An integrator wants to fit robots into its customers' halls, one site at a time, to tend long rows of test benches that people walk along today. They need a linear cartesian robot on a floor rail that carries a small six-axis arm down the row. Count on 40 a year. The arm is fixed: 4.5 kg, 330 mm reach, 24 V at up to 6 A plus Ethernet, base on four M6 at 98 x 74 mm. Its flange has four M3 on a 16 mm circle, a 10 mm pilot and a 3 mm pin hole. Their tools fit ISO 9409-1-50-4-M6, and tool plus part weigh up to 0.5 kg.

The arm's base has to travel 18.5 m along the row, from 0.95 to 2.35 m up, and from 0.75 to 1.6 m out from the rail's centreline. All three moves run at 400 mm/s and come back to within 0.2 mm. The benches stand on one side only. We get 24 m of length, 3.6 m of clear height, a 600 mm strip of floor, and 1.6 m free behind the centreline. The floor is concrete and up to 20 mm out of level. Keep the whole thing under 1,500 kg. Nothing longer than 6 m gets through the doors unless it rolls up.

It runs all day, indoors, with some dust. People will step on the rail, so allow 1,000 N under a foot. If the power fails or a motor dies, nothing may drop or run off an end. There's one 230 V single-phase supply, 2.1 kW; the control box stands apart and isn't your job. We need an emergency stop near the arm, tied into the site's guard circuit. Their fitters should be able to change a motor, or a cable in one axis, without taking the rest apart.

---

**One-sided benches call for a cantilever**

A portal over the benches needs a second line of legs, and the floor strip is only 600 mm wide. So one rail carries a column, and a boom reaches out from it. A trolley on a fixed boom would leave the beam hanging over the benches for good. I slide the whole boom through the carriage instead. Its tail then comes out behind, 1.42 m from the centreline when fully drawn in, and there is 1.6 m. A telescope would save that tail but needs a second set of guides and another drive stage.

**What moves, and what it does to the rail**

I estimate 88 kg for the boom with its arm, 75 kg for the cross carriage and 170 kg for column and shoe, about 333 kg in all. Three cases matter:

- Lifting: 163 kg x 9.81 = 1.6 kN.
- Boom fully out: 88 kg x 9.81 x 0.8 m = 0.7 kNm sideways. The moving parts' centre of gravity shifts out by 88 x 0.8 / 333 = 0.21 m, as far as the feet stand, so the feet behind carry only the rail. The rail must be anchored.
- X drive at its 3.5 kN limit with the boom at the top: 163 kg x 10.5 m/s² x 2.4 m = 4.1 kNm at the column's foot, about 6 kNm with the column's own mass.

**One profile for three beams**

Rail, column and boom add up to 26.6 m a robot, over 1 km a year, which justifies an extrusion die. The section is 330 mm wide and 140 mm deep below the guide seats, in 6063-T6 with 4 mm walls. Steel of the same section would weigh 2.9 times as much. An open channel between two closed side chambers takes the cables. T-slots under the screwed seats hold tapped steel bars and nuts, so the long faces need no machining, apart from two cable holes in the boom and one in the column. One guide lies against an extruded 4 mm shoulder, and the other is set from it through the carriage.

The rail is 21.6 m long in five lengths, three of 4,665 mm and two of 3,802.5 mm. Feet stand every 933 mm and every joint lies over a pair. Guide and rack seams fall more than 0.9 m from the profile joints, so both bridge them. A dowel and a diamond pin align each joint.

**Feet on an uneven floor**

The worst foot carries half the weight, 1.6 kN, plus 0.7 kNm / 0.418 m = 1.7 kN from the boom and 6 kNm / 0.933 m / 2 = 3.2 kN from the drive. I design for 7 kN. Each bracket is sawn from its own extruded section, since we need 1,920 a year. It runs on a hollow M24 x 1.5 spindle, with the floor anchor inside. The rail can go 8 mm down and 19 mm up from its nominal height.

**Holding the column**

Four M10 screws pull the column onto the 24 mm shoe plate. At 27 kN each, on average 70 mm from the tipping edge, they hold 4 x 27 x 0.07 = 7.56 kNm before the joint opens, against 6. Two 38.1 mm cheeks and two angles come on top. The shoe's guide blocks are 520 mm apart, so the same moment puts 6 / 0.52 / 2 = 5.8 kN on each. The weight adds 0.8 kN and the boom 0.7 / 0.296 / 2 = 1.2 kN, 7.8 kN in all; makers list about 30 kN static for size 25 blocks. Their life isn't worked out yet.

**Driving 21 metres**

A ball screw of this length would whip. A steel-cord belt of about 1 MN per unit strain stretches 2 mm over 20 m under 100 N. Rack and pinion is equally stiff everywhere and comes in lengths, so all axes use module 2 with a 20-tooth pinion. One turn is 125.7 mm.

| Axis | Motor, ratio | Motor speed | Rated force | Need |
|---|---|---|---|---|
| X | 750 W, 16:1 | 3,056 rpm | 1,766 N | 333 kg x 2 m/s² = 670 N |
| Z | 750 W, 20:1 | 3,820 rpm | 2,208 N, up to 3,000 rpm | 1,600 N steady |
| Y | 400 W, 16:1 | 3,056 rpm | 957 N | 88 kg x 2 m/s² = 180 N |

Rated force is motor torque x ratio x 0.92 / 20 mm. Z is the tight one: lifting at full speed takes 1,600 N x 0.4 m/s = 640 W, and the motor gives 690 W through the gearbox. The drives are limited to 70 Nm, on Y to 56 Nm, at a gearbox good for 160 Nm. That puts 3,500 / cos 20° = 3.7 kN across its shaft, which bears 4.2 kN.

The gearbox sits in a milled cup, 22 mm below the top of the carriage plate, so its shaft stays short. Slots and a push screw set the mesh. Pinion and rack have 0.2 mm of backlash between them, the whole tolerance, so an absolute magnetic scale on each beam measures the carriage itself.

**Stopping when a motor is dead**

Each motor has a spring-applied brake. The Z brake needs 1,600 N x 0.02 m / 20 = 1.6 Nm and has 3.2 Nm. Flags trip the drives 30 mm before each end.

On X the carriage brings 27 J, about 33 J with the rotor, into two buffers of 20 J. Coming down, the boom brings some 25 J plus 1.6 kN x 25 mm = 40 J. Two such buffers can't hold 65 J, so a 200 J hydraulic absorber stands on a post at the column's foot. If the drive still pushes with its rated force, the total is 120 J. The absorber's fixed stop also bears the boom while the Z motor is changed.

**Cables inside the beams**

The channel just takes an energy chain of 55 mm bend radius: the loop is 132 mm high in 139 mm. That suits the 10 mm motor cables, which bend to five diameters. The X chain is fixed at mid-rail, which halves its length, and glides on PVC decks where no lower run lies under it. Seven sockets in the end plate differ in size or coding. Cables part again at the column's foot and on the Z plate, and the sensor trunk at its boards.

The chain is reached through a 50 mm slit between two covers. The rail's wide cover is 4.76 mm thick with a 20 mm folded lip, because its free edge stands 92 mm from its support and people step there.

**Making 40 a year**

Carriage plates, cheeks and drive mounts are milled from 6061. Chain drivers, strikers and hoods are laser-cut and folded where needed, so none of them needs its own tool. Guides, racks, gearboxes, motors and chains are bought. A turned disc adapts the arm's 16 mm bolt circle to the ISO tool face.

**Order of assembly and service**

Rail lengths are butted, filled with bars, then fitted with guides, racks, chain and covers. The column is built on trestles with its carriage and the shoe plate, then lowered onto the rail's blocks. The boom bolts on through the margins of its plate. Each drive lifts out of its carriage with mount, pinion and guard once the hood is off.

**Check against the brief**

- Travel along the row: met, 20.8 m between the flags.
- Arm's base: met, 0.83 to 2.58 m up and 0.67 to 1.79 m out.
- 400 mm/s: met on X and Y; to be tested on Z, where 8% of power in hand must cover seals, wipers and chain. If they take more, Z needs a stronger motor.
- 0.2 mm: missed when the hall's temperature changes, otherwise to be tested. From its middle the rail grows 10.8 m x 0.023 mm/m = 0.25 mm per kelvin at each end, so the control must correct for its temperature or take its bearings at the benches. The scales don't see beams bending between carriage and arm.
- Room: met, 21.7 m long with plugs, under 3.3 m high with the feet run up, 503 mm over the pads, 1.42 m behind.
- Floor 20 mm out: met, 27 mm of adjustment.
- Mass: met by estimate. A first count gives 1,200 kg; piece by piece it is 1,005 kg of rail with feet + 333 kg = 1,340 kg. To be weighed.
- 6 m doors: met. The longest profile is 4.67 m, the longest plastic strip 5.39 m.
- 1,000 N foot: to be tested. I estimate 140 MPa at a cover's end, against a least yield of 160 MPa (ASTM B209), and 2.3 mm of sag.
- Payload 0.5 kg: missed. With a 75 mm rim the tool disc would leave 0.36 kg. With the standard's 63 mm it weighs 0.10 kg (37 cm³ of aluminium) and leaves 0.40 kg: can the buyer's tool and part keep to that?
- Nothing drops or runs off: missed at the arm's wrist, whose last three joints have no brakes and may sag; to be tested on the linear axes. The wrist needs brakes from the arm's maker, within the 4.5 kg and 6 A that the buyer has fixed. Z has a single brake. Should it fail with the motor dead, a full fall brings 1.6 kN x 1.8 m = 2.9 kJ, far beyond the absorber. The brake needs a regular test, and nobody may stand under the boom. The cross carriage needs a second spring-applied brake, clamping the column's guide, that stops and holds the 163 kg alone; its weight comes off Z's 8%.
- Supply: to be measured. Motors and arm supply add up to 2,050 W, and losses on top would pass 2.1 kW if all pulled their rating at once. So the drives share a limit of 1,250 W at the motors' shafts, which slows X and Y before Z. The table's needs, with 163 kg x 2 m/s² = 330 N to speed up Z, take 2,780 N x 0.4 m/s = 1,110 W at the racks, or 1,110 / 0.92 = 1,210 W at the shafts. Spinning up the rotors takes some 2 x 19 J / 0.2 s = 190 W more, so X and Y speed up more slowly when all three start at once. Holding speed takes only 640 / 0.92 = 700 W plus friction. With 150 W for the arm, the limit leaves 700 W for losses.
- Emergency stop: met on the robot, with two channels through two buttons. The one near the boom's tip rides out of reach when the boom is high, so a second rides 0.96 m up on the column's back, since the boom drive's hood sweeps past its bench side. The control box needs a fixed button too, and has to tie all three into the site's guard circuit.
- Changing motors and cables: met in the layout. Four M8 screws hold each drive mount, and each beam's cables part from the next at connectors or boards.
- Arm and tool interfaces: met, for tools that centre in the 31.5 mm recess or on the 63 mm rim; the arm's supply gives 150 W / 24 V = 6.25 A.
- Dust, all day: to be tested. Guide blocks and read heads have wipers, but the slits stay open.

**Next**

The clamp and the wrist's brakes aren't in the model that follows. Items 1 to 4 hold up its release.

1. Size the clamp, with a 24 V release, and find room for it and its cable: every lane of the rail's chain is taken.
2. Settle the wrist with the arm's maker.
3. Get the buyer's answer on payload.
4. Settle the correction for the rail's growth, and work out the guides' life.
5. Measure what the robot draws under its power limit.

design.py (build123d, millimetres) builds the pieces and their assembly, and ends with product, the parts list, where each made piece names the folder of its shop programs. Its other words: bodies: what moves as one, the first standing still; joins: how the copies of a body hold; joints: a tree, each at 0 in the pose drawn; stops: copies that meet at the end of a range; couples: gears, screws, belts and cables; cables: drawn only; order: each copy with the way it comes from, and how far; show: about six seconds of the product at work; stands: false if it is held, hung or bolted down; mounted: what a wall, door or bench holds; yearly: how many are made in a year; spec: the ratings, loads, sizes and flows of such a product; drives: what moves each axis; tools: tool points with their payload. Part 1 of 4:

FILE: design.py
"""RE 3.3: a cantilever Cartesian robot on a floor rail, with a six-axis arm at the tip of its boom.

Rail (X), column (Z) and boom (Y) are built from one kit. In the frame of each beam u runs across it,
s along it from the end where its cables come in or, on the boom, go out to the arm, and v up from the seat of its guides.
"""

from collections import defaultdict
from contextlib import contextmanager
from functools import cache
from math import acos, atan2, cos, degrees, hypot, pi, radians, sin, sqrt, tan
from types import SimpleNamespace as Sizes

from build123d import *


# ---------------------------------------------------------------- sizes

# Beam profile
BEAM_W, BEAM_H, SIDE_H, BEVEL = 330, 140, 50, 60
BACK_HALF = BEAM_W / 2 - (BEAM_H - SIDE_H) / tan(radians(BEVEL))
WALL, WEB_V = 4, -64
CHANNEL_U, FLOOR_V = (-92, 67), -120
LEDGE_U, LEDGE_V = 117, 19.3
SLOT_GAP, SLOT_W, SLOT_LIP, SLOT_DEEP = 8.2, 16.4, 4.5, 14  # T-slot size 8
GUIDE_U, COVER_U, SIDE_V, BACK_U, BEVEL_SLOTS = 148, 105, -26.5, 85, (32, 80)
GROOVE_U, SHOULDER_H = 127, 4
PORTS = [(-115, -10), (115, -10), (-104, -130), (104, -130)]
PORT_D, PORT_DEEP = 6.8, 24
END_DOWELS, END_DOWEL_DEEP, DOWEL_D, DOWEL_L = [(-131, -10), (131, -10)], 13, 8, 24
SLIT_W, COVER_T, COVER_END, COVER_GAP = 50, 2.66, 60, 0.5
# Covers and hoods are too large for the tumbler: their blanks are brushed at the bench, which breaks the cut edges on both faces.
EDGE_BREAK, RELIEF_L = 0.3, 8
# The wide covers. The rail's bears a foot: 1000 N give about 90 MPa, 140 at a cover's end, and 2.3 mm of sag.
LIGHT_COVER, TREAD_COVER = Sizes(thick=COVER_T, radius=COVER_T, lip=13), Sizes(thick=4.76, radius=6, lip=20)
STRIP_W, STRIP_T, STRIP_GAP = 13, 1.2, 8
TROUGH_W, BEAD, BEAD_UP = 86, (1.5, 2), 6  # the chain's trough and the beads in its walls

# Where the beams stand
RAIL_L, SEAT_Z, FEET, FOOT_PITCH = 21600, 180, 24, 933
SECTIONS, SECTION_L = 3, 5 * FOOT_PITCH  # the rail's middle lengths: each joint lies over a pair of feet
END_SECTION_L = (RAIL_L - SECTIONS * SECTION_L) / 2
JOINTS_S = [END_SECTION_L + k * SECTION_L for k in range(SECTIONS + 1)]
COLUMN_L, COLUMN_Y, COLUMN_FOOT = 3000, 2005, 300
BOOM_L, BOOM_TIP_X, BOOM_Z = 2040, -1140, 1735

# Ball guides, size 25
GUIDE_W, GUIDE_H, GUIDE_PITCH, GUIDE_HEAD_V = 23, 22, 60, 13
BLOCK_W, BLOCK_L, BLOCK_V, BLOCK_HOLES = 48, 84, 36, 35
NIPPLE_S, NIPPLE_V = 35.5, 26
PIN_D, PIN_L, PIN_BORE, PIN_DEEP = 5, 12, 4.98, 7  # pressed dowels
BAR_W, BAR_T, HEAVY_BAR_T, BAR_GAP = 15.875, 6.35, 7.938, 2
NUT_W, NUT_L, NUT_T = 13.5, 22, 7.5

# Rack and pinion
MODULE, PINION_TEETH, FELT_TEETH, BACKLASH = 2, 20, 16, 0.1
TOOTH = pi * MODULE
PINION_R, FELT_R = MODULE * PINION_TEETH / 2, MODULE * FELT_TEETH / 2
PINION_U, PINION_V, PINION_W = SLIT_W / 2, -3, 30
PITCH_U = PINION_U + PINION_R
RACK_SIZE, RACK_V, RACK_U = 24, -5, 58
RACKS, RACK_HOLE_TEETH = {"Rack": 380, "Short rack": 220}, 20
SHAFT_D, SHAFT_THREAD, KEY_W, KEYWAY_R, KEYWAY_CORNER = 22, 8, 6, 13.8, 0.5  # DIN 6885 key 6 x 6
WASHER_D, WASHER_T = 30, 4
GUARD_W, GUARD_U, GUARD_HALF, GUARD_DEEP, GUARD_FOOT, GUARD_HOLES, GUARD_THREAD = 36, -3, 26, 44, 47, 82, 8

# Drive unit. The gearbox has an output stage of size 90 on reinforced bearings, behind an angle stage of size 70.
# It bears 160 Nm, and 4200 N across its shaft. The drives are limited to 70 Nm, 3700 N; the Z brake's step gives 66 Nm, 3500 N,
# and the weight on Z 1700 N for good.
GEAR_V, GEAR_SIZE, GEAR_HEAD, GEAR_AXIS, GEAR_FLANGE, EFFICIENCY = 38, 90, 72, 110, 72, 0.92
GEAR_PILOT, GEAR_PCD, GEAR_SCREW, GEAR_TORQUE, GEAR_RADIAL = 68, 80, 6, 160, 4200
MOUNT_FLOOR, MOUNT_CUP, MOUNT_POCKET, MOUNT_T, MOUNT_PILOT_DEEP, MOUNT_BORE, MOUNT_SINK = 12, 106, 94, 11, 4, 48, 6.2
MOUNT_SIZE, MOUNT_HOLES, MOUNT_SLOT, MOUNT_CORNER = (116, 114), (88, 97), 13, 6
ADJUSTER, ADJUSTER_HOLES, ADJUSTER_AXIS, ADJUSTER_GAP = (19.05, 50, 15.875), 34, 9, 4
PUSH_SCREW_L = 30
ADJUSTER_U = PINION_U - MOUNT_SIZE[0] / 2 - ADJUSTER_GAP - ADJUSTER[0] / 2
LUBE_HOLES, LUBE_BORE, LUBE_T = 60, 40, 6
BIG = Sizes(name="750 W", flange=80, pilot=70, pcd=90, shaft=19, reach=35, screw=6, length=140, plug=-1, torque=2.4, brake=3.2, peak=70, grams=2900)
SMALL = Sizes(name="400 W", flange=60, pilot=50, pcd=70, shaft=14, reach=30, screw=5, length=125, plug=1, torque=1.3, brake=2, peak=56, grams=1700)
MOTOR_FLANGE_T, MOTOR_PLUG_BACK, MOTOR_PLUG_UP, MOTOR_PLUG_L = 8, 22, 14, 42

# Energy chains and what rides with them
# Each chain is CHAIN_SPARE longer than its travel asks, which covers the stroke of the buffers more than three times.
CHAIN_U, CHAIN_W, CHAIN_H, CHAIN_R, CHAIN_SPARE, CHAIN_TAB = -49, 80, 22, 55, 100, 3
CHAIN_MID_V = FLOOR_V + CHAIN_H / 2 + CHAIN_R
CHAIN_UNDER_V = CHAIN_MID_V + CHAIN_R - CHAIN_H / 2
CHAIN_SLOT_U, CHAIN_CHEEK, CHAIN_LAP, CHAIN_TAB_L = -45, 2, 20, 68
CHAIN_ROOM_H, CHAIN_LINK, CHAIN_BAR = 17, 120, 20
CHAIN_FIXED_HOLES = [(CHAIN_SLOT_U, -24), (CHAIN_SLOT_U, -50)]
CHAIN_MOVING_HOLES = [(-1, -9), (-1, -29)]
DECKS, DECK_FROM, DECK_L, DECK_GAP, DECK_STOP = 4, 300, 2662, 3, (82.5, 24)
STEEL_T, CLINCH_D = 3.04, 6.4
DRIVER_U, DRIVER_L, DRIVER_TAB, DRIVER_RELIEF, DRIVER_TOP_U, DRIVER_FOOT_U = 9, 70, 38, 6, 45, -9
TAIL_U, TAIL_W, TAIL_L = 96, 24, 365
DRIVERS = {"Chain driver": [(30, -12), (30, -58)], "Long chain driver": [(TAIL_U, -243), (TAIL_U, -353)]}
SENSOR_S, SENSOR_V, SENSOR_L, SENSOR_GAP = -57, -35, 38, 2
FLAG_U, FLAG_V, FLAG_L, FLAG_HOLES, HOME_RUN = 39, -26, 60, 26, 30
WINDOW_U, WINDOW_BACK, WINDOW, WINDOW_CORNER, ENTRY_T, ENTRY_WALL, SQUEEZE = 28, 114, (32, 80), 8, 12, 3, 0.3
TAPE_W, TAPE_T, TAPE_END = 10, 1.7, 15
HEAD, HEAD_HOLES, HEAD_WINDOW, WIPER = (15, 40, 18), 28, (24, 52), 3
HEAD_PLATE, HEAD_PLATE_HOLES, SPACER_D, SPACER_L, SHIM_T, LEAD_HOLE = (32, 80), 66, 8, 40, 0.3, 7
BOARD, BOARD_HOLES, STANDOFF_H = (70, 50, 1.6), (62, 42), 10
TRUNK_PLUG, HEAD_PLUG, SENSOR_PLUG, PLUG_H = (16, 8.3), (17.4, 5.8), (9.9, 5.8), 12
HEADERS = {"Trunk in": ((-14, -14), "Trunk plug"), "Trunk out": ((-14, 14), "Trunk plug"), "Read head": ((14, -14), "Head plug"), "Home sensor": ((14, 14), "Sensor plug")}

# Cables, which lie abreast in the chains' lanes and rise through the windows in rows of the same order
MOTOR_CABLE, TRUNK_CABLE, MAINS_CABLE, DATA_CABLE, STOP_CABLE, ARM_CABLE, LEAD, EARTH_WIRE = 10, 7, 7, 6.5, 5, 5, 4, 4
# Each lane is 1 mm wider than its cable, with a separator to the next; in the first, a shelf parts the trunk from the earth wire.
LANES, SEPARATOR, SHELF_V, RISE_U, EARTH_U = [8, 6, 8, 11, 11, 11, 8], 1.5, 1.5, 33, 20

# Round connectors: thread in the panel, shell, angle of the coding key, and what they are. No plug fits the socket of another
CONNECTORS = {"Trunk": (25, 23, None, "M23 signal, 17 poles, 24 V 7 A"), "Stop": (12, 8, None, "M8, 4 poles, 24 V 3 A"),
              "Mains": (16, 15, None, "M15 power, 2 poles and earth, 250 V 10 A"),
              **{f"{axis} motor": (20, 17, angle, f"M17 hybrid servo, 8 poles, 630 V 14 A, coding {k + 1}") for k, (axis, angle) in enumerate(zip("YZX", (90, 150, 240)))},
              "Data": (16, 12, 180, "M12 X-coded Ethernet, 8 poles")}
SOCKET_BACK, SOCKET_L, SOCKET_PITCH, PLUG_FROM, PLUG_END = 12, 20, 1.5, 12, 58
# Plug brackets, sawn from angle: length, foot, wall, screws in the foot, and sockets in the wall
BRACKET_T = 6.35
BRACKETS = {"Column plug bracket": Sizes(body="shoe", long=66, foot=50.8, wall=101.6, screws=[(-3, 19), (-3, 43)],
                                         sockets={"Stop": (-16, 26), "Mains": (16, 26), "Y motor": (-16, 56), "Z motor": (16, 56), "Data": (0, 86)}),
            "Boom plug bracket": Sizes(body="cross", long=90, foot=31.75, wall=44.45, screws=[(-23, 21), (8, 21)],
                                       sockets={"Stop": (-34, 28), "Mains": (-11, 28), "Data": (28, 28)})}
COLUMN_BRACKET, BOOM_BRACKET = (CHAIN_SLOT_U + 3, 235), (-50, 590)

# Ends and stops. A flag before each end makes the drive stop within 15 mm. With the motor dead at full speed, a pair of buffers takes
# 33 J from the shoe, 8 J from the boom, and 25 J less the weight's work from the rising cross carriage. Buffers: length and joules.
END_T, END_W, END_TOP, END_RIM, END_CORNER = 6.35, 340, 44, 3, 4
BUFFERS, BUFFER_W, BUFFER_H, BUFFER_V, BUFFER_THREAD = {"Buffer": (40, 20), "Short buffer": (25, 12)}, 17, 26, 16, 11
# Coming down, the cross carriage brings 25 J and 40 J of its weight, 120 J if the drive still pushes. A shock absorber takes that,
# and its fixed stop bears the boom while the Z motor is changed
ABSORBER = Sizes(d=25, pitch=1.5, body=110, sunk=30, stroke=25, button=8, joules=200)
POST_D, POST_L, POST_V, POST_THREAD = 31.75, 227, 30, 24
LOW_STOP = POST_L - ABSORBER.sunk + ABSORBER.body + ABSORBER.stroke + ABSORBER.button
STRIKER_T, STRIKER_V, STRIKER_HOLES, LEG_W, TONGUE_U, TONGUE_V = 9.53, (7, 30, 58), 240, 16, (3, 40), -15
SOCKETS = dict(zip(CONNECTORS, [(u, -100 + 34 * k) for u, count in ((-72, 3), (-36, 4)) for k in range(count)]))
BEAM_EARTH = (CHAIN_SLOT_U, 140)  # where column and boom are bonded
EARTH_WASHER = (6.4, 18, 1.6)  # ISO 7093 M6, which bridges the T-slot under their lugs
RAIL_EARTH, BOOM_EARTH, LUG_L, LUG_T, LUG_AXIS = (40, -45), (-30, -45), 16, 0.8, 2.6
JOINT_PLATE, BONDS = (40, 300, 12.7), [(12, -75), (12, 75)]

# Feet
FOOT_U, FOOT_REACH, FOOT_V = 209, 250, (-130, -82)
FOOT_W, FOOT_FLANGE_W, FOOT_FLANGE_T, FOOT_FLANGE_TOP, FOOT_HOLES, FOOT_FACE_HOLES = 64, 104, 12, 97, 84, 36
SPINDLE_D, SPINDLE_TOP, PAD_D = 24, 145, 85
# The anchor's 12 mm drill passes down the spindle, and the rail has 2.5 mm each way to be lined up and to grow.
SPINDLE_BORE, ANCHOR_D = 15, 10

# Carriage plates, and where things sit along each carriage
PLATE_T, PLATE_CORNER = 24, 3
TOP_V = BLOCK_V + PLATE_T
PLUG_V = TOP_V + STANDOFF_H + BOARD[2] + PLUG_H
SHOE_Z, SHOE_BACK_Y = SEAT_Z + TOP_V, 2440
CROSS_Z, CROSS_LEFT_X = 1525, -595
BOOM_Y = COLUMN_Y - 2 * TOP_V
X = Sizes(name="X", beam="Rail", on="rail", carriage="shoe", length=RAIL_L, seams=JOINTS_S, guides=9, covers=8, cover=TREAD_COVER, cover_screws=(10, 6), bare=0, strips=4,
          rack="Rack", racks=9, rack_from=80, at=RAIL_L - SHOE_BACK_Y, plate=(410, 630), blocks=(55, 575), pinion=540, felt=100, head=200, chain=480,
          motor=BIG, ratio=16, motor_turn=180, motor_roll=0, buffer="Buffer", driver="Chain driver",
          boards=[(-50, 95)], earth=(-30, 235), lugs=(150, 210),
          frame=Location(Plane((0, RAIL_L, SEAT_Z), x_dir=(-1, 0, 0), z_dir=(0, 0, 1))))
Z = Sizes(name="Z", beam="Column", on="shoe", carriage="cross", length=COLUMN_L, seams=[], guides=1, covers=2, cover=LIGHT_COVER, cover_screws=(4, 4), bare=COLUMN_FOOT, strips=1,
          rack="Rack", racks=1, rack_from=575, at=CROSS_Z - SHOE_Z, plate=(430, 785), blocks=(55, 660), pinion=480, felt=745, head=560, chain=700,
          motor=BIG, ratio=20, motor_turn=180, motor_roll=0, buffer="Buffer", driver="Chain driver",
          boards=[(80, 665), (-75, 690)], earth=(-12, 652), lugs=(125, 0), beam_lugs=(90, -45),
          frame=Location(Plane((0, COLUMN_Y, SHOE_Z), x_dir=(1, 0, 0), z_dir=(0, -1, 0))))
Y = Sizes(name="Y", beam="Boom", on="boom", carriage="cross", length=BOOM_L, seams=[], guides=1, covers=2, cover=LIGHT_COVER, cover_screws=(3, 3), bare=0, strips=1,
          rack="Short rack", racks=1, rack_from=180, at=CROSS_LEFT_X - BOOM_TIP_X, plate=(420, 800), blocks=(110, 690), pinion=310, felt=190, head=200, chain=605,
          motor=SMALL, ratio=16, motor_turn=0, motor_roll=-90, buffer="Short buffer", driver="Long chain driver", boards=[], beam_lugs=(-60, 60),
          frame=Location(Plane((BOOM_TIP_X, BOOM_Y, BOOM_Z), x_dir=(0, 0, 1), z_dir=(0, 1, 0))))
AXES = {"X": X, "Z": Z, "Y": Y}
for kit in AXES.values():
    kit.stop = BUFFERS[kit.buffer][0] + STRIKER_T
    kit.travel = ((LOW_STOP + STRIKER_T if kit is Z else kit.stop) - kit.at, kit.length - kit.stop - kit.plate[1] - kit.at)
    kit.window = kit.chain - WINDOW_BACK
    kit.chain_fixed = round(kit.at + kit.chain + sum(kit.travel) / 2)
    kit.chain_straight = round((kit.travel[1] - kit.travel[0]) / 2) + CHAIN_SPARE
    kit.chain_loop = (kit.chain_fixed + kit.at + kit.chain + kit.chain_straight) / 2
    kit.car = kit.frame * Pos(0, kit.at, 0)

# Shoe
CHEEK_T, CHEEK_Y = 38.1, 1975
CHEEK = [(0, 0), (244, 0), (204, 184), (95, 297), (0, 297)]
CHEEK_SLOT, CHEEK_FIRST, CHEEK_PITCH, CHEEK_SCREWS, CHEEK_NECK = COLUMN_Y - SIDE_V - CHEEK_Y, 40, 75, 4, 17
CHEEK_BASE_HOLES = (20, 125, 215)
ANGLE_LEG, ANGLE_T, ANGLE_W, ANGLE_HOLES = 152.4, 12.7, 50, (45, 45 + FOOT_HOLES)
COLUMN_S = SHOE_BACK_Y - COLUMN_Y
TRUNK_S = 240

# The cable windows along each carriage
WINDOWS = {"X": [X.window, TRUNK_S], "Z": [Z.window], "Y": [Y.window]}

# Cross carriage
CROSS_SCREWS = [(x, z) for x in (-190, 0, 190) for z in (-190, 190)]
CROSS_DOWELS = [(-95, -190), (95, 190)]
DUCT_U, DUCT_W, DUCT_S, DUCT_DEEP = CROSS_LEFT_X + Y.window, 76, (205, 520), 17
SCREEN, SCREEN_X, SCREEN_Z, SCREEN_HOLES = (136, 163), -284, 1912, [(-16, 18), (44, 18)]

# Hoods: the outer line of each, as (y, z), the radii of its bends, and the index of the face that its flanks are folded from
HOOD_T, HOOD_R, SEAM, PUNCH_ROOM, VENT_D, VENT_PITCH = 1.52, 4, 0.4, 4, 5, 8
FRONT = Sizes(at=(0, 1815, SHOE_Z + 0.5), line=[(0, 0), (28, 265), (80, 300), (158, 300)], radii=[16, 16], base=0, half=204, taper=0.04, rest=[(158, 0)])
REAR = Sizes(at=(0, SHOE_BACK_Y - 2, SHOE_Z + 0.5), line=[(-356, 292), (-215, 292), (-38, 148), (0, 0)], radii=[25, 25], base=2,
             half=X.plate[0] / 2 + HOOD_T, taper=0, rest=[(0, -20), (-217, -20), (-217, 0), (-257, 184)])
TOP = Sizes(at=(0, 1737, 1948), line=[(110, 0), (0, 0), (0, 174), (108, 358), (207.5, 358)], radii=[HOOD_R, 25, 25], base=1,
            half=214, taper=0.055, rest=[(207.5, 0)])
SIDE = Sizes(at=(CROSS_LEFT_X + Y.pinion, BOOM_Y + TOP_V, 1600), line=[(-23.5, 475), (128, 475), (128, 0), (0.5, 0)], radii=[HOOD_R, HOOD_R], base=1,
             half=67, taper=0, rest=[(0.5, 349), (-23.5, 349)])
FRONT_SCREW_U, FRONT_SCREWS, REAR_SCREWS, REAR_SCREW_V = 172, (92, 244), (20, 200), 48
TOP_SCREWS, SLOPE_SCREW_U, SLOPE_SCREW = [(-183, 150), (165, 32)], 165, 187
SIDE_SCREWS = [(35, 62), (-46.5, 310)]
HOOD_WAY_Z, HOOD_WAY, WAY_UP = 2031, (22, 22), 11
STRAP_W, STRAP_FOOT, FRONT_STRAP_FOOT, STRAP_TOE, STRAP_TAB, STRAP_TAB_HOLE, STRAP_HOLES = 30, 30, 52, 11, 32, 22, 16
FRONT_STRAP_T, FRONT_STRAP_R = 6.35, 8

# Boom tip
ADAPTER_T, ARM_V, ARM_HOLES, ARM_DOWELS = 15, -75, [(u, v) for u in (-64, 34) for v in (-37, 37)], [(-40, -37), (10, 37)]
ARM_PLUGS, ARM_PLUG_L, ARM_PLUG_HOLE = [(-50, 0), (12, 0)], 40, 20
STOP_BOX, SUPPLY, STOP_BOX_S, SUPPLY_S, BOX_ALONG = (76, 72, 42), (128, 72, 42), 135, 250, sum(BEVEL_SLOTS) / 2
COLUMN_STOP_S = 720  # a second stop box, at hand height on the column's back
SLEEVE_D, SLEEVE_BORE, SLEEVE_L, BOX_ENTRY = 16, 13, 92, 6
ARM_SHOULDER, ARM_UPPER, ARM_OFFSET, ARM_FORE, ARM_WRIST, ARM_GAP, ARM_PCD = 135, 135, 38, 120, 70, 0.5, 16
ARM_POSE = (0, -33, -5, 0, -52, 0)
ARM_RANGES = [(-175, 175), (-70, 90), (-135, 70), (-170, 170), (-115, 115), None]  # the flange turns all round
DISC_D, DISC_T, DISC_STEM, DISC_L, DISC_NECK, DISC_EDGE = 63, 10, 26, 38, 7, 0.5
SPIGOT_D, SPIGOT_L, DISC_PIN_R, DISC_PIN_D, DISC_PIN_L, DISC_PIN_BORE = 10, 2.5, 9.5, 3, 8, 2.98
TOOL_PCD, TOOL_SCREW, TOOL_PILOT, TOOL_PILOT_DEEP, TOOL_PIN = 50, 6, 31.5, 6, 6  # tool face to ISO 9409-1-50-4-M6

# Beside each round dowel or spigot stands a diamond pin, since the two distances differ from piece to piece: by up to 0.2 in the beams
# and carriages, 0.11 under the arm and 0.04 at its flange. The pins give 0.22, 0.16 and 0.1 either way.
# Their shanks are ground to within 0.004, like a dowel's, and are pressed home to the floor of the hole
DIAMONDS = {"Diamond pin 8x24": Sizes(length=DOWEL_L, sunk=DOWEL_L / 2, shank=DOWEL_D + 0.02, head=7.92, land=1.2),
            "Diamond pin 5x12": Sizes(length=PIN_L, sunk=PIN_DEEP + 1, shank=PIN_D, head=4.98, land=0.8),
            "Diamond pin 3x8": Sizes(length=DISC_PIN_L, sunk=DISC_PIN_L / 2 + 1, shank=DISC_PIN_D, head=2.98, land=0.5)}
DIAMOND_FLANK, DIAMOND_BACK = 30, 0.5  # the head begins a little under the face that the pin is pressed into

# Metric screws: pitch, clearance hole, counterbore
PITCH = {3: 0.5, 4: 0.7, 5: 0.8, 6: 1, 8: 1.25, 10: 1.5, 12: 1.75}
CLEAR = {3: 3.4, 4: 4.5, 5: 5.5, 6: 6.6, 8: 9, 10: 11}
COUNTER = {3: 6, 4: 8, 5: 9.5, 6: 11, 8: 15, 10: 18}
BOTTOM = (Align.CENTER, Align.CENTER, Align.MIN)


# ---------------------------------------------------------------- patterns and sections

def row(count, pitch, first=None):
    """Places at an even pitch, centred on 0 unless the first is given."""
    first = -(count - 1) * pitch / 2 if first is None else first
    return [first + k * pitch for k in range(count)]


def grid(across, along, u=0, s=0):
    return [(u + i * across / 2, s + j * along / 2) for i in (-1, 1) for j in (-1, 1)]


def abreast(k):
    """How far lane k lies from the middle of them all."""
    return sum(LANES[:k]) + k * SEPARATOR + LANES[k] / 2 - (sum(LANES) + (len(LANES) - 1) * SEPARATOR) / 2


def square(pcd):
    return grid(pcd / sqrt(2), pcd / sqrt(2))


def mirrored(points):
    """A symmetric outline from its right half."""
    return [*points, *[(-u, v) for u, v in reversed(points)]]


def on_bevel(along, out=0):
    """A point of the right bevel, from its lower corner."""
    a = radians(BEVEL)
    return BACK_HALF + along * cos(a) + out * sin(a), -BEAM_H + along * sin(a) - out * cos(a)


def outline(points, **options):
    """A polygon in the open sketch, whichever way round its points run."""
    area = sum(a[0] * b[1] - b[0] * a[1] for a, b in zip(points, [*points[1:], points[0]]))
    return Polygon(*(points if area > 0 else points[::-1]), align=None, **options)


def bent_strip(points, t, r):
    """The section of a bent sheet: t thick on the right of the line through the points; r is the inside radius, or one for each bend."""
    points, radii = [Vector(p) for p in points], r if isinstance(r, list) else [r] * len(points)
    ways = [(b - a).normalized() for a, b in zip(points, points[1:])]
    right = lambda way: Vector(way.Y, -way.X)
    edges, ends = [], []
    for off in (0, t):
        here = first = points[0] + right(ways[0]) * off
        for corner, a, b, radius in zip(points[1:], ways, ways[1:], radii):
            turn = atan2(a.cross(b).Z, a.dot(b))
            reach = -radius if turn > 0 else radius + t
            back = abs(reach * tan(turn / 2))
            centre = corner - a * back + right(a) * reach
            arc = [centre + right(w) * (off - reach) for w in (a, (a + b).normalized(), b)]
            edges += [Edge.make_line(here, arc[0]), Edge.make_three_point_arc(*arc)]
            here = arc[2]
        last = points[-1] + right(ways[-1]) * off
        edges.append(Edge.make_line(here, last))
        ends.append((first, last))
    face = Face(Wire([*edges, *(Edge.make_line(*pair) for pair in zip(*ends))]))
    return face if face.normal_at().Z > 0 else -face


def gear_section(teeth, backlash):
    """Involute teeth, 20 degrees, the first on +x."""
    r = MODULE * teeth / 2
    base, root, tip = r * cos(radians(20)), r - 1.25 * MODULE, r + MODULE
    involute = lambda radius: tan(acos(base / radius)) - acos(base / radius)
    half = lambda radius: (TOOTH / 2 - backlash) / (2 * r) + involute(r) - involute(radius)
    polar = lambda radius, a: Vector(radius * cos(a), radius * sin(a))
    flank = [base + (tip - base) * f for f in (0, 0.1, 0.3, 0.6, 1)]
    step, run, edges = 2 * pi / teeth, 0.3 * MODULE, []
    for a in row(teeth, step, 0):
        for side in (-1, 1):
            foot, knee = polar(root, a + side * (half(base) + run / root)), polar(root + run, a + side * half(base))
            edges += [Edge.make_tangent_arc(knee, -polar(1, a + side * half(base)), foot),
                      Edge.make_line(knee, polar(base, a + side * half(base))),
                      Edge.make_spline([polar(f, a + side * half(f)) for f in flank])]
        edges += [Edge.make_three_point_arc(*[polar(tip, a + k * half(tip)) for k in (-1, 0, 1)]),
                  Edge.make_three_point_arc(*[polar(root, a + step / 2 + k * (step / 2 - half(base) - run / root)) for k in (-1, 0, 1)])]
    face = Face(Wire(edges))
    return face if face.normal_at().Z > 0 else -face


def face_at(origin, way):
    return Plane(origin, z_dir=way)


def cut_edges(sheet):
    """A sheet's holes and straight cut edges, whose break runs on round the arcs."""
    normals = defaultdict(list)
    for face in sheet.faces():
        for edge in face.edges().filter_by(lambda edge: edge.is_closed or (edge.geom_type == GeomType.LINE and edge.length > RELIEF_L)):
            normals[edge].append(face.normal_at(edge @ 0.5))
    return [edge for edge, sides in normals.items() if sides[0].get_angle(sides[-1]) > 45]


# ---------------------------------------------------------------- beams

def slot_mouths():
    """Each T-slot of the profile: its mouth, and the angle of the face that it opens to."""
    pairs = [((GUIDE_U, 0), 0), ((COVER_U, LEDGE_V), 0), ((BEAM_W / 2, SIDE_V), -90), ((BACK_U, -BEAM_H), 180),
             *[(on_bevel(along), BEVEL - 180) for along in BEVEL_SLOTS]]
    return [*[((side * u, v), side * angle) for (u, v), angle in pairs for side in (1, -1)],
            ((RACK_U, RACK_V), 0), ((CHAIN_SLOT_U, FLOOR_V), 0), ((PINION_U, FLOOR_V), 0)]


@cache
def beam_section():
    house, deep, skin = SLOT_W / 2 + WALL, SLOT_DEEP + WALL, BEAM_W / 2 - WALL
    left, right = CHANNEL_U
    low, high = BEVEL_SLOTS
    port_u, port_v = PORTS[1]
    boss = 9
    # Side chamber, led round the slots and screw ports
    chamber = [(right, LEDGE_V - WALL), (COVER_U - house, LEDGE_V - WALL), (COVER_U - house, LEDGE_V - deep), (port_u - boss, LEDGE_V - deep),
               (port_u - boss, port_v - boss), (BEAM_W / 2 - deep, port_v - boss), (BEAM_W / 2 - deep, SIDE_V - house), (skin, SIDE_V - house),
               (skin, -SIDE_H + WALL * tan(radians(45 - BEVEL / 2))), on_bevel(high + house, -WALL), on_bevel(high + house, -deep),
               on_bevel(high - house, -deep), on_bevel(high - house, -WALL), on_bevel(low + house, -WALL), on_bevel(low + house, -deep),
               on_bevel(low - house, -deep), (BACK_U + house + boss / 2, FLOOR_V), (right, FLOOR_V)]
    with BuildSketch() as section:
        outline(mirrored([(BACK_HALF, -BEAM_H), (BEAM_W / 2, -SIDE_H), (BEAM_W / 2, 0), (LEDGE_U, 0), (LEDGE_U, LEDGE_V)]))
        # The beams stay as extruded. The master guide is pushed against this shoulder, on the same wall as the rack;
        # the other guide is set from it through the carriage.
        with Locations((GUIDE_U + GUIDE_W / 2, 0)):
            Rectangle(BEAM_W / 2 - GUIDE_U - GUIDE_W / 2, SHOULDER_H, align=Align.MIN)
        for side in (1, -1):
            outline([(side * u, v) for u, v in chamber], mode=Mode.SUBTRACT)
        outline([(left - WALL, FLOOR_V), (right + WALL, FLOOR_V), (right + WALL, LEDGE_V), (left - WALL, LEDGE_V)])
        with Locations((0, WEB_V)):
            Rectangle(2 * GUIDE_U - house * 2, WALL)
        outline([(left, FLOOR_V), (right, FLOOR_V), (right, RACK_V - deep), (RACK_U - house, RACK_V - deep), (RACK_U - house, RACK_V),
                 (right, RACK_V), (right, LEDGE_V), (left, LEDGE_V)], mode=Mode.SUBTRACT)
        with Locations((CHAIN_U + TROUGH_W / 2, FLOOR_V)):
            Rectangle(WALL, WEB_V - FLOOR_V, align=Align.MIN)
        with Locations(*[(CHAIN_U + u, FLOOR_V + BEAD_UP) for u in row(2, TROUGH_W - BEAD[0])]):
            Rectangle(*BEAD)
        posts = [-BACK_U, CHAIN_SLOT_U, PINION_U, BACK_U]
        for a, b in zip(posts, posts[1:]):
            with Locations(((a + b) / 2, (FLOOR_V - BEAM_H) / 2)):
                Rectangle(b - a - 2 * house, BEAM_H + FLOOR_V - 2 * WALL, mode=Mode.SUBTRACT)
        with Locations(*[Location(mouth, angle) for mouth, angle in slot_mouths()]):
            outline(mirrored([(SLOT_W / 2, -SLOT_DEEP), (SLOT_W / 2, -SLOT_LIP), (SLOT_GAP / 2, -SLOT_LIP), (SLOT_GAP / 2, 1)]), mode=Mode.SUBTRACT)
        fillet([corner for corner in section.vertices() if hypot(corner.X - right, corner.Y - RACK_V) > 1], 0.3)
        with Locations(*PORTS):
            Circle(PORT_D / 2, mode=Mode.SUBTRACT)
    return section.sketch


def beam(length, tapped=(), dowelled=()):
    """A length of the profile along y. tapped: (end, thread) of its screw ports; dowelled: the ends that are reamed from the guide seats."""
    on_end = lambda s, spots: [face_at((u, s, v), (0, 1 if s else -1, 0)) for u, v in spots]
    with BuildPart() as part:
        with BuildSketch(Plane.XZ):
            add(beam_section())
        extrude(amount=-length)
        for s, thread in tapped:
            with Locations(*on_end(s, PORTS)):
                Hole(thread / 2, PORT_DEEP)
        for s in dowelled:
            with Locations(*on_end(s, END_DOWELS)):
                Hole(DOWEL_D / 2, END_DOWEL_DEEP)
    return part.part


# Each profile: its length, its tapped ends and its dowelled ends
PROFILES = {"Rail profile": (SECTION_L, [], [0, SECTION_L]),
            "Rail end profile": (END_SECTION_L, [(0, 8), (END_SECTION_L, 8)], [0, END_SECTION_L]),
            "Column profile": (COLUMN_L, [(0, 10), (COLUMN_L, 8)], [0]),
            "Boom profile": (BOOM_L, [(0, 8), (BOOM_L, 8)], [])}


@cache
def make_rail_profile():
    return beam(*PROFILES["Rail profile"])


@cache
def make_rail_end_profile():
    return beam(*PROFILES["Rail end profile"])


@cache
def make_column_profile():
    """Four M10 screws in its foot hold 7.5 kNm before the joint opens, and the cheeks and angles 4 more; the X drive's peak gives 6."""
    with BuildPart() as part:
        add(beam(*PROFILES["Column profile"]))
        with Locations(COLUMN_STOP):
            Hole(SLEEVE_D / 2, SLEEVE_L)  # cable way from the channel to the stop box
    return part.part


@cache
def make_boom_profile():
    with BuildPart() as part:
        add(beam(*PROFILES["Boom profile"]))
        with Locations(*[bevel_plane(BOX_ALONG, s) for s in (STOP_BOX_S, SUPPLY_S)]):
            Hole(SLEEVE_D / 2, SLEEVE_L)  # cable ways from the channel to the boxes
    return part.part


def deck_section():
    """A channel, open side down, whose legs snap under the beads of the trough; a blade in the gap beside a leg lets it go."""
    leg, wall, barb, catch = TROUGH_W / 2 - BEAD[0] - 0.2, 1.2, 1, BEAD_UP - BEAD[1] / 2 - 0.3
    return mirrored([(leg - wall, CHAIN_H - 3), (leg - wall, 0), (leg, 0), (leg, 1), (leg + barb, catch - 0.5), (leg + barb, catch), (leg, catch), (leg, CHAIN_H)])


@cache
def make_glide_deck():
    """Roofs the cables that lie on the rail's floor, and carries the chain's upper run where there is no lower run under it"""
    with BuildPart() as part:
        with BuildSketch(Plane.XZ):
            outline(deck_section())
        extrude(amount=DECK_L / 2, both=True)
    return part.part


@cache
def make_deck_stop():
    """Lies across the trough, and keeps the chain from dragging the decks along"""
    with BuildPart() as part:
        with BuildSketch():
            RectangleRounded(*DECK_STOP, 0.5)
            with Locations((CHAIN_SLOT_U - CHAIN_U, 0)):
                Circle(CLEAR[5] / 2, mode=Mode.SUBTRACT)
        extrude(amount=STEEL_T)
    return part.part


def cover_length(kit):
    """The column's covers begin above its foot, where the front hood takes over and the plugs can be reached."""
    return (kit.length - kit.bare) / kit.covers


def cover_holes(kit, side):
    count = kit.cover_screws[side > 0]
    return row(count, (cover_length(kit) - 2 * COVER_END) / (count - 1))


@cache
def make_chain_cover(axis, brushed=True):
    """The wide cover, with a lip folded down along the slit."""
    kit = AXES[axis]
    thick = kit.cover.thick
    with BuildPart() as part:
        with BuildSketch(Plane.XZ):
            add(bent_strip([(-LEDGE_U, thick), (0, thick), (0, thick - kit.cover.lip)], thick, kit.cover.radius))
        extrude(amount=(cover_length(kit) - COVER_GAP) / 2, both=True)
        with Locations(*[(-COVER_U, s, thick) for s in cover_holes(kit, -1)]):
            Hole(CLEAR[5] / 2, thick)
        if brushed:
            chamfer(cut_edges(part), EDGE_BREAK)
    return part.part


@cache
def make_rack_cover(axis, brushed=True):
    kit = AXES[axis]
    with BuildPart() as part:
        with BuildSketch():
            with Locations(((SLIT_W + LEDGE_U) / 2, 0)):
                Rectangle(LEDGE_U - SLIT_W, cover_length(kit) - COVER_GAP)
            with Locations(*[(COVER_U, s) for s in cover_holes(kit, 1)]):
                Circle(CLEAR[5] / 2, mode=Mode.SUBTRACT)
        extrude(amount=COVER_T)
        if brushed:
            chamfer(cut_edges(part), EDGE_BREAK)
    return part.part


def strip_section():
    """Two thin legs with barbs that snap under the lips of a T-slot; the barbs' backs slope, so that a pull folds the legs in."""
    leg, wall, barb, slope, under = SLOT_GAP / 2 - 0.05, 0.7, 0.55, 35, -SLOT_LIP - 3.5
    crest = -SLOT_LIP - barb / tan(radians(slope))
    return mirrored([(leg - wall, 0), (leg - wall, under), (leg - 0.2, under), (leg + barb, crest - 0.4), (leg + barb, crest),
                     (leg, -SLOT_LIP), (leg, 0), (STRIP_W / 2, 0), (STRIP_W / 2, STRIP_T / 2), (STRIP_W / 2 - 1, STRIP_T)])


def strip_length(kit):
    """A gap at each end lets a screwdriver into the slot, to lift the strip."""
    return (kit.length - kit.bare - STRIP_GAP) / kit.strips - STRIP_GAP


@cache
def make_slot_cover(axis):
    with BuildPart() as part:
        with BuildSketch(Plane.XZ):
            outline(strip_section())
        extrude(amount=strip_length(AXES[axis]) / 2, both=True)
    return part.part


def guide_holes(kit):
    return row(round(kit.length / kit.guides / GUIDE_PITCH), GUIDE_PITCH)


def rack_holes(teeth):
    return row(teeth // RACK_HOLE_TEETH, RACK_HOLE_TEETH * TOOTH)


# Slot bars: length, thickness, thread and holes
BARS = {**{f"{kit.beam} guide bar": (kit.length / kit.guides - BAR_GAP, BAR_T, 6, guide_holes(kit)) for kit in AXES.values()},
        **{f"{rack} bar": (round(teeth * TOOTH) - BAR_GAP, BAR_T, 6, rack_holes(teeth)) for rack, teeth in RACKS.items()},
        "Foot bar": (FOOT_HOLES + 26, HEAVY_BAR_T, 8, row(2, FOOT_HOLES)),
        "Joint bar": (CHEEK_PITCH * (CHEEK_SCREWS - 1) + 40, HEAVY_BAR_T, 8, row(CHEEK_SCREWS, CHEEK_PITCH))}


@cache
def make_slot_bar(name):
    """A tapped steel flat under the lips of a slot whose mouth is the origin."""
    length, thick, thread, holes = BARS[name]
    with BuildPart() as part:
        with BuildSketch(Plane.XY.offset(-SLOT_LIP - thick)):
            Rectangle(BAR_W, length)
            with Locations(*[(0, s) for s in holes]):
                Circle(thread / 2, mode=Mode.SUBTRACT)
        extrude(amount=thick)
    return part.part


@cache
def make_joining_plate():
    """Its two cup-point screws bite through the anodising, and carry the earth across the joint"""
    with BuildPart() as part:
        with BuildSketch():
            RectangleRounded(*JOINT_PLATE[:2], END_CORNER)
            with Locations(*[(0, s) for s in BARS["Joint bar"][3]]):
                Circle(CLEAR[8] / 2, mode=Mode.SUBTRACT)
            with Locations(*BONDS):
                Circle(3, mode=Mode.SUBTRACT)
        extrude(amount=JOINT_PLATE[2])
    return part.part


# ---------------------------------------------------------------- feet and ends

def foot_section():
    under, over = FOOT_V
    at_height = lambda v: (v + BEAM_H + FOOT_FLANGE_T * cos(radians(BEVEL))) / sin(radians(BEVEL))
    return [on_bevel(at_height(under)), on_bevel(at_height(under), FOOT_FLANGE_T), (FOOT_REACH, under), (FOOT_REACH, over),
            on_bevel(at_height(over), FOOT_FLANGE_T), on_bevel(FOOT_FLANGE_TOP, FOOT_FLANGE_T), on_bevel(FOOT_FLANGE_TOP)]


def bevel_plane(along, s=0, out=0):
    """On the right bevel: y along the beam, z out of the face."""
    u, v = on_bevel(along, out)
    return Pos(u, s, v) * Rot(0, 180 - BEVEL, 0)


@cache
def make_foot_bracket():
    """A flange on the bevel of the rail, and a narrower block that the spindle runs in."""
    section = foot_section()
    with BuildPart() as part:
        with BuildSketch(Plane.XZ):
            outline([section[0], section[1], *section[5:]])
        extrude(amount=FOOT_FLANGE_W / 2, both=True)
        with BuildSketch(Plane.XZ):
            outline(section[1:5])
        extrude(amount=FOOT_W / 2, both=True)
        with Locations(*[bevel_plane(along, s, FOOT_FLANGE_T) for along in BEVEL_SLOTS for s in row(2, FOOT_HOLES)]):
            Hole(CLEAR[8] / 2, FOOT_FLANGE_T)
        with Locations((FOOT_U, 0, FOOT_V[1])):
            Hole(SPINDLE_D / 2, FOOT_V[1] - FOOT_V[0])
        with Locations(*[face_at((FOOT_REACH, s, sum(FOOT_V) / 2), (1, 0, 0)) for s in row(2, FOOT_FACE_HOLES)]):
            Hole(2.5, 10)
    return part.part


def end_section():
    """The outline of the end plates, with the holes for screw ports and buffers."""
    under = -BEAM_H - END_RIM
    with BuildSketch() as section:
        outline(mirrored([(BACK_HALF + (END_W - BEAM_W) / 2, under), (END_W / 2, -SIDE_H - END_RIM), (END_W / 2, END_TOP)]))
        fillet(section.vertices(), END_CORNER)
        with Locations(*PORTS):
            Circle(CLEAR[8] / 2, mode=Mode.SUBTRACT)
        with Locations((-GROOVE_U, BUFFER_V), (GROOVE_U, BUFFER_V)):
            Circle(CLEAR[6] / 2, mode=Mode.SUBTRACT)
    return section.sketch


@cache
def make_end_plate():
    with BuildPart() as part:
        extrude(end_section(), END_T)
    return part.part


@cache
def make_socket_plate():
    """The far end plate, tapped for the sockets and for the earth stud"""
    with BuildPart() as part:
        extrude(end_section(), END_T)
        for service, spot in SOCKETS.items():
            with Locations(spot):
                Hole(CONNECTORS[service][0] / 2)
        with Locations(RAIL_EARTH):
            Hole(3)
    return part.part


@cache
def make_arm_adapter():
    with BuildPart() as part:
        extrude(end_section(), ADAPTER_T)
        with Locations((0, 0, ADAPTER_T)):
            with Locations(*PORTS):
                Hole(COUNTER[8] / 2, 8.5)
            with Locations(BOOM_EARTH):
                Hole(3)
            with Locations((0, ARM_V)):
                with Locations(*ARM_PLUGS):
                    Hole(ARM_PLUG_HOLE / 2)
                with Locations(*ARM_HOLES):
                    Hole(3)
                with Locations(*ARM_DOWELS):
                    Hole(PIN_BORE / 2, PIN_DEEP + 1)
    return part.part


@cache
def make_striker():
    """Its two legs reach into the grooves and meet the buffers; its tongue fills the slit, and keeps fingers from under the carriage."""
    foot, under, top = STRIKER_V
    inner, outer = GROOVE_U - LEG_W / 2, GROOVE_U + LEG_W / 2
    with BuildPart() as part:
        with BuildSketch() as section:
            outline(mirrored([(inner, under), (inner, foot), (outer, foot), (outer, top)]))
            with Locations((TONGUE_U[0], TONGUE_V)):
                Rectangle(TONGUE_U[1] - TONGUE_U[0], under - TONGUE_V, align=Align.MIN)
            fillet(section.vertices(), 3)
            with Locations(*[(u, BLOCK_V + PLATE_T / 2) for u in row(2, STRIKER_HOLES)]):
                Circle(CLEAR[6] / 2, mode=Mode.SUBTRACT)
        extrude(amount=STRIKER_T)
    return part.part


@cache
def make_buffer_post():
    """Stands on the shoe before the column's slit, and holds the shock absorber under the edge of the Z plate"""
    with BuildPart() as part:
        Cylinder(POST_D / 2, POST_L, align=BOTTOM)
        with Locations((0, 0, POST_L)):
            Hole(ABSORBER.d / 2, ABSORBER.sunk + 3)
        with Locations(Rot(180, 0, 0)):
            Hole(5, POST_THREAD)
    return part.part


@cache
def make_plug_bracket(name):
    """Carries the sockets at which the cables of one beam part from those of the next. Its foot is z = 0, its wall's face y = 0"""
    size = BRACKETS[name]
    with BuildPart() as part:
        with BuildSketch(Plane.YZ):
            outline([(0, 0), (size.foot, 0), (size.foot, BRACKET_T), (BRACKET_T, BRACKET_T), (BRACKET_T, size.wall), (0, size.wall)])
        extrude(amount=size.long / 2, both=True)
        with Locations(*[(x, y, BRACKET_T) for x, y in size.screws]):
            Hole(CLEAR[5] / 2, BRACKET_T)
        for service, (x, z) in size.sockets.items():
            with Locations(face_at((x, 0, z), (0, -1, 0))):
                Hole(CONNECTORS[service][0] / 2, BRACKET_T)
    return part.part


# ---------------------------------------------------------------- straps and hoods

def along_face(hood, face, distance, depth=0):
    """A point of a hood's line, as (y, z), so far along one face and so deep under its outside."""
    a, b = Vector(hood.line[face]), Vector(hood.line[face + 1])
    way = (b - a).normalized()
    point = a + way * distance + Vector(way.Y, -way.X) * depth
    return point.X, point.Y


def face_way(hood, face):
    return (Vector(hood.line[face + 1]) - Vector(hood.line[face])).normalized()


def hood_spot(hood, face, x, distance):
    """A place on the outside of a hood, z out of the face."""
    way = face_way(hood, face)
    return Location(Plane((x, *along_face(hood, face, distance)), x_dir=(1, 0, 0), z_dir=(0, -way.Y, way.X)))


def hood_side(hood):
    """The outside of the right flank: x along its fold, y away from the face that it is folded from, z outward."""
    way = face_way(hood, hood.base)
    y, z = hood.line[hood.base + 1]
    fold = Vector(hood.taper * way.Y, -way.X, -way.Y).normalized()
    return Plane((hood.half - hood.taper * z, y, z), x_dir=fold, z_dir=fold.cross(Vector(0, way.Y, -way.X)))


def hood_backs(hood):
    """How far each bend of the wrap begins ahead of its corner."""
    turns = [face_way(hood, k).get_angle(face_way(hood, k + 1)) for k in range(len(hood.radii))]
    return [0, *[(radius + HOOD_T) * tan(radians(turn) / 2) for radius, turn in zip(hood.radii, turns)], 0]


def hood_relief(hood):
    """The stretch of the wrap, as an outline in (y, z), that stands back for the folds of the flanks."""
    bend, base = HOOD_R + HOOD_T, face_way(hood, hood.base)
    ends = []
    for sign, corner in ((-1, hood.base), (1, hood.base + 1)):
        way = face_way(hood, min(max(hood.base + sign, 0), len(hood.line) - 2))
        point = Vector(hood.line[corner]) + way * sign * max((bend + 2) / (way.cross(base).length or 1), hood_backs(hood)[corner] + 2)
        inward = Vector(way.Y, -way.X) * bend
        ends.append([point - inward - Vector(base.Y, -base.X) * 4 * bend, point - inward, point + inward])
    return [(point.X, point.Y) for point in ends[0] + ends[1][::-1]]


def hood_blank(hood):
    """A wrap of bent faces, and two flanks folded from one of them, with open corner seams."""
    side, backs, bend, far = hood_side(hood), hood_backs(hood), HOOD_R + HOOD_T, 1000
    length = (Vector(hood.line[hood.base + 1]) - Vector(hood.line[hood.base])).length
    stretch = hypot(1, hood.taper * face_way(hood, hood.base).Y)
    start, end = (backs[hood.base + 1] + 1) * stretch, (length - backs[hood.base] - PUNCH_ROOM) * stretch
    corners = [side.to_local_coords(flank_spot(hood, y, z).position) for y, z in [*hood.line, *hood.rest]]
    with BuildPart() as flank:
        with BuildSketch(side) as section:
            outline([(corner.X, corner.Y) for corner in corners])
            for corner, radius in zip(corners, [HOOD_R, *hood.radii, *[HOOD_R] * len(corners)]):
                for vertex in section.vertices().filter_by(lambda vertex: (Vector(vertex) - corner).length < 0.01):
                    fillet(vertex, radius + HOOD_T)
            outline([(-far, bend), (far, bend), (far, far), (-far, far)], mode=Mode.INTERSECT)
        extrude(amount=-HOOD_T)
        with BuildSketch(Plane(side.from_local_coords((start, bend, -bend)), x_dir=side.y_dir, z_dir=side.x_dir)):
            Circle(bend)
            Circle(HOOD_R, mode=Mode.SUBTRACT)
            Rectangle(bend, bend, align=(Align.MAX, Align.MIN), mode=Mode.INTERSECT)
        extrude(amount=end - start)
    with BuildPart() as relief:
        with BuildSketch(Plane.YZ):
            outline(hood_relief(hood))
        extrude(amount=hood.half + 20)
        split(bisect_by=side.offset(-bend), keep=Keep.TOP)
    with BuildPart() as part:
        with BuildSketch(Plane.YZ):
            add(bent_strip(hood.line, HOOD_T, hood.radii))
        extrude(amount=hood.half + 20)
        split(bisect_by=side.offset(-HOOD_T - SEAM), keep=Keep.BOTTOM)
        add(relief.part, mode=Mode.SUBTRACT)
        add(flank.part)
        mirror(about=Plane.YZ)
    return part.part


def vent(width, height):
    """An oval field of holes."""
    rise = VENT_PITCH * sqrt(3) / 2
    spots = [((i + j % 2 / 2) * VENT_PITCH, j * rise) for i in range(-12, 12) for j in range(-8, 9)]
    return [(x, y) for x, y in spots if abs(2 * x / width) ** 2.6 + abs(2 * y / height) ** 2.6 <= 1]


def flank_spot(hood, y, z):
    """A place on the outside of a hood's right flank, x along world y."""
    side = hood_side(hood)
    return Location(Plane(side.intersect(Axis((0, y, z), (1, 0, 0))), x_dir=side.z_dir.cross(Vector(0, 0, -1)), z_dir=side.z_dir))


def hood_way():
    """The mouth of the notch in the Z hood's left flank: x away from the Z plate, y upward, z outward."""
    right = Plane(flank_spot(TOP, TOP.line[-1][0], HOOD_WAY_Z - TOP.at[2]))
    left = lambda vector: (-vector.X, vector.Y, vector.Z)
    return Location(Plane(left(right.origin), x_dir=(0, -1, 0), z_dir=left(right.z_dir)))


FRONT_SPOTS = [hood_spot(FRONT, 0, x, up) for x in (-FRONT_SCREW_U, FRONT_SCREW_U) for up in FRONT_SCREWS]
TOP_SPOTS = [hood_spot(TOP, 1, x, up) for x, up in TOP_SCREWS]
SLOPE_SPOTS = [hood_spot(TOP, 2, x, SLOPE_SCREW) for x in (-SLOPE_SCREW_U, SLOPE_SCREW_U)]
SIDE_SPOTS = [hood_spot(SIDE, 1, x, SIDE.line[1][1] - up) for x, up in SIDE_SCREWS]
REAR_SPOTS = [Pos(side * REAR.half, SHOE_BACK_Y - s - REAR.at[1], SEAT_Z + REAR_SCREW_V - REAR.at[2]) * Rot(0, side * 90, 0)
              for side in (-1, 1) for s in REAR_SCREWS]


@cache
def make_front_hood(brushed=True):
    with BuildPart() as part:
        add(hood_blank(FRONT))
        with Locations(*FRONT_SPOTS):
            Hole(CLEAR[5] / 2, HOOD_T)
        with Locations(flank_spot(FRONT, 80, 68)):
            with Locations(*vent(84, 66)):
                Hole(VENT_D / 2, HOOD_T)
        with Locations((PINION_U, *FRONT.line[-1])):
            Box(SLIT_W, 60, 10, mode=Mode.SUBTRACT)
        if brushed:
            chamfer(cut_edges(part), EDGE_BREAK)
    return part.part

@cache
def make_rear_hood(brushed=True):
    """Its top is cut out round the back of the column."""
    gap = 2
    with BuildPart() as part:
        add(hood_blank(REAR))
        with BuildSketch(Plane.XY.offset(REAR.line[0][1])):
            with Locations((0, COLUMN_Y - REAR.at[1])):
                outline(mirrored([(BEAM_W / 2 + gap, SIDE_H + gap), (BACK_HALF + gap, BEAM_H + gap)]))
        extrude(amount=-HOOD_T, mode=Mode.SUBTRACT)
        with Locations(*REAR_SPOTS):
            Hole(CLEAR[5] / 2, HOOD_T)
        if brushed:
            chamfer(cut_edges(part), EDGE_BREAK)
    return part.part


@cache
def make_z_hood(brushed=True):
    with BuildPart() as part:
        add(hood_blank(TOP))
        with Locations(*TOP_SPOTS, *SLOPE_SPOTS):
            Hole(CLEAR[5] / 2, HOOD_T)
        with Locations(hood_spot(TOP, 1, -128, 80)):
            with Locations(*vent(120, 62)):
                Hole(VENT_D / 2, HOOD_T)
        with BuildSketch(Plane(flank_spot(TOP, 106, 85))):
            with GridLocations(0, 30, 1, 3):
                SlotOverall(110, VENT_D)
        extrude(amount=-HOOD_T, mode=Mode.SUBTRACT)
        with Locations(hood_way()):
            Box(2 * HOOD_WAY[0], HOOD_WAY[1], 4 * HOOD_T, mode=Mode.SUBTRACT)  # way for the cable of the boom's motor
        if brushed:
            chamfer(cut_edges(part), EDGE_BREAK)
    return part.part


@cache
def make_y_hood(brushed=True):
    with BuildPart() as part:
        add(hood_blank(SIDE))
        with Locations(*SIDE_SPOTS):
            Hole(CLEAR[5] / 2, HOOD_T)
        with Locations(hood_spot(SIDE, 1, 15, 230)):
            with Locations(*vent(56, 100)):
                Hole(VENT_D / 2, HOOD_T)
        with Locations((SIDE.half - HOOD_T - SEAM / 2, PLATE_T + 1, 0)):  # the Z plate and the Z hood close the rest of this side
            Box(10, 100, 2 * SIDE.line[0][1], align=(Align.MIN, Align.MAX, Align.MIN), mode=Mode.SUBTRACT)
        if brushed:
            chamfer(cut_edges(part), EDGE_BREAK)
    return part.part


@cache
def make_hood_screen():
    """Closes the front of the Y hood where that stands above the Y plate."""
    with BuildPart() as part:
        with BuildSketch():
            RectangleRounded(*SCREEN, END_CORNER, align=(Align.CENTER, Align.MIN))
            with Locations(*SCREEN_HOLES):
                Circle(CLEAR[5] / 2, mode=Mode.SUBTRACT)
        extrude(amount=COVER_T)
    return part.part


def strap_sheet(name):
    """A strap's thickness and bend radius: the tall front straps are heavier."""
    return (FRONT_STRAP_T, FRONT_STRAP_R) if name == "Front strap" else (STEEL_T, STEEL_T)


def strap_sizes(name):
    """A strap's line as (y, z), its foot on z = 0 toward +y, and how far along its last face the hood's screws sit."""
    if name == "Front strap":
        way = face_way(FRONT, 0)
        inset = (FRONT.at[2] - SHOE_Z) / way.Y + HOOD_T * -way.X / way.Y
        holes = [up + inset for up in FRONT_SCREWS]
        return [(FRONT_STRAP_FOOT, 0), (0, 0), (way.X * (holes[-1] + 12), way.Y * (holes[-1] + 12))], holes
    plate = COLUMN_Y - TOP_V - TOP.at[1]
    lean = face_way(TOP, 2) if name == "Slope strap" else Vector(0, 1)
    high = {"Z strap": plate - HOOD_T, "Y strap": SIDE.line[1][0] - HOOD_T,
            "Slope strap": plate - along_face(TOP, 2, SLOPE_SCREW - STRAP_TAB_HOLE, HOOD_T)[0]}[name]
    return [(STRAP_FOOT, STEEL_T), (0, STEEL_T), (0, high), (-lean.Y * STRAP_TAB, high - lean.X * STRAP_TAB)], [STRAP_TAB_HOLE]


def strap_spots(name):
    """The holes of a strap for the hood's screws, z out of the face that the hood lies on."""
    line, holes = strap_sizes(name)
    a, way = Vector(line[-2]), (Vector(line[-1]) - Vector(line[-2])).normalized()
    out = -1 if name == "Front strap" else 1
    return [Location(face_at((0, a.X + way.X * far, a.Y + way.Y * far), (0, out * way.Y, -out * way.X))) for far in holes]


def strap_foot_spots(name):
    return [Pos(x, strap_sizes(name)[0][0][0] - STRAP_TOE, strap_sheet(name)[0]) for x in row(2, STRAP_HOLES)]


@cache
def make_strap(name):
    """Carries a hood from the inside. The front straps are tapped, the thin ones take a clinch nut"""
    line, (thick, radius), front = strap_sizes(name)[0], strap_sheet(name), name == "Front strap"
    with BuildPart() as part:
        with BuildSketch(Plane.YZ):
            add(bent_strip(line if front else line[::-1], thick, radius))
        extrude(amount=STRAP_W / 2, both=True)
        with Locations(*strap_foot_spots(name)):
            Hole(CLEAR[5] / 2, thick)
        with Locations(*strap_spots(name)):
            Hole(2.5 if front else CLINCH_D / 2, thick)
    return part.part


def strap_place(name, hood, spot, turn):
    """Where a strap stands so that its first hole lies under a hood's screw."""
    hole = (Pos(*hood.at) * spot * Pos(0, 0, -HOOD_T)).position
    return Pos(hole - (turn * strap_spots(name)[0]).position) * turn


STRAPS = [*[("X", "Front strap", strap_place("Front strap", FRONT, spot, Location())) for spot in FRONT_SPOTS[::2]],
          *[("Z", "Z strap", strap_place("Z strap", TOP, spot, Rot(90, 0, 0))) for spot in TOP_SPOTS],
          *[("Z", "Slope strap", strap_place("Slope strap", TOP, spot, Rot(90, 0, 180))) for spot in SLOPE_SPOTS],
          *[("Y", "Y strap", strap_place("Y strap", SIDE, spot, Rot(-90, 0, 0))) for spot in SIDE_SPOTS]]


# ---------------------------------------------------------------- carriages

def local(kit, point):
    """A point of the product, as (u, s) of a carriage."""
    point = (kit.car.inverse() * Pos(point)).position
    return round(point.X, 3), round(point.Y, 3)


def block_spots(kit):
    return [(side * GUIDE_U, s) for side in (-1, 1) for s in kit.blocks]


def bracket_spot(name):
    """Where a plug bracket stands: on the floor of the column, or on the Z plate."""
    if name == "Column plug bracket":
        return Z.frame * Pos(*COLUMN_BRACKET, FLOOR_V)
    return Z.car * Pos(*BOOM_BRACKET, TOP_V) * Rot(0, 0, 90)


def bracket_screws(name):
    return [bracket_spot(name) * Pos(x, y, 0) for x, y in BRACKETS[name].screws]


def strap_feet(axis):
    return [place * spot for on, name, place in STRAPS if on == axis for spot in strap_foot_spots(name)]


def cheek_base_spots():
    return [(side * (BEAM_W + CHEEK_T) / 2, SHOE_BACK_Y - CHEEK_Y - y) for side in (-1, 1) for y in CHEEK_BASE_HOLES]


def angle_foot_spots():
    return [(side * BACK_U, COLUMN_S - BEAM_H - y) for side in (-1, 1) for y in ANGLE_HOLES]


def cross_spots(kit, spots):
    return [local(kit, (x, BOOM_Y, BOOM_Z + z)) for x, z in spots]


def screen_spots():
    return [local(Y, (SCREEN_X + x, BOOM_Y, SCREEN_Z + z)) for x, z in SCREEN_HOLES]
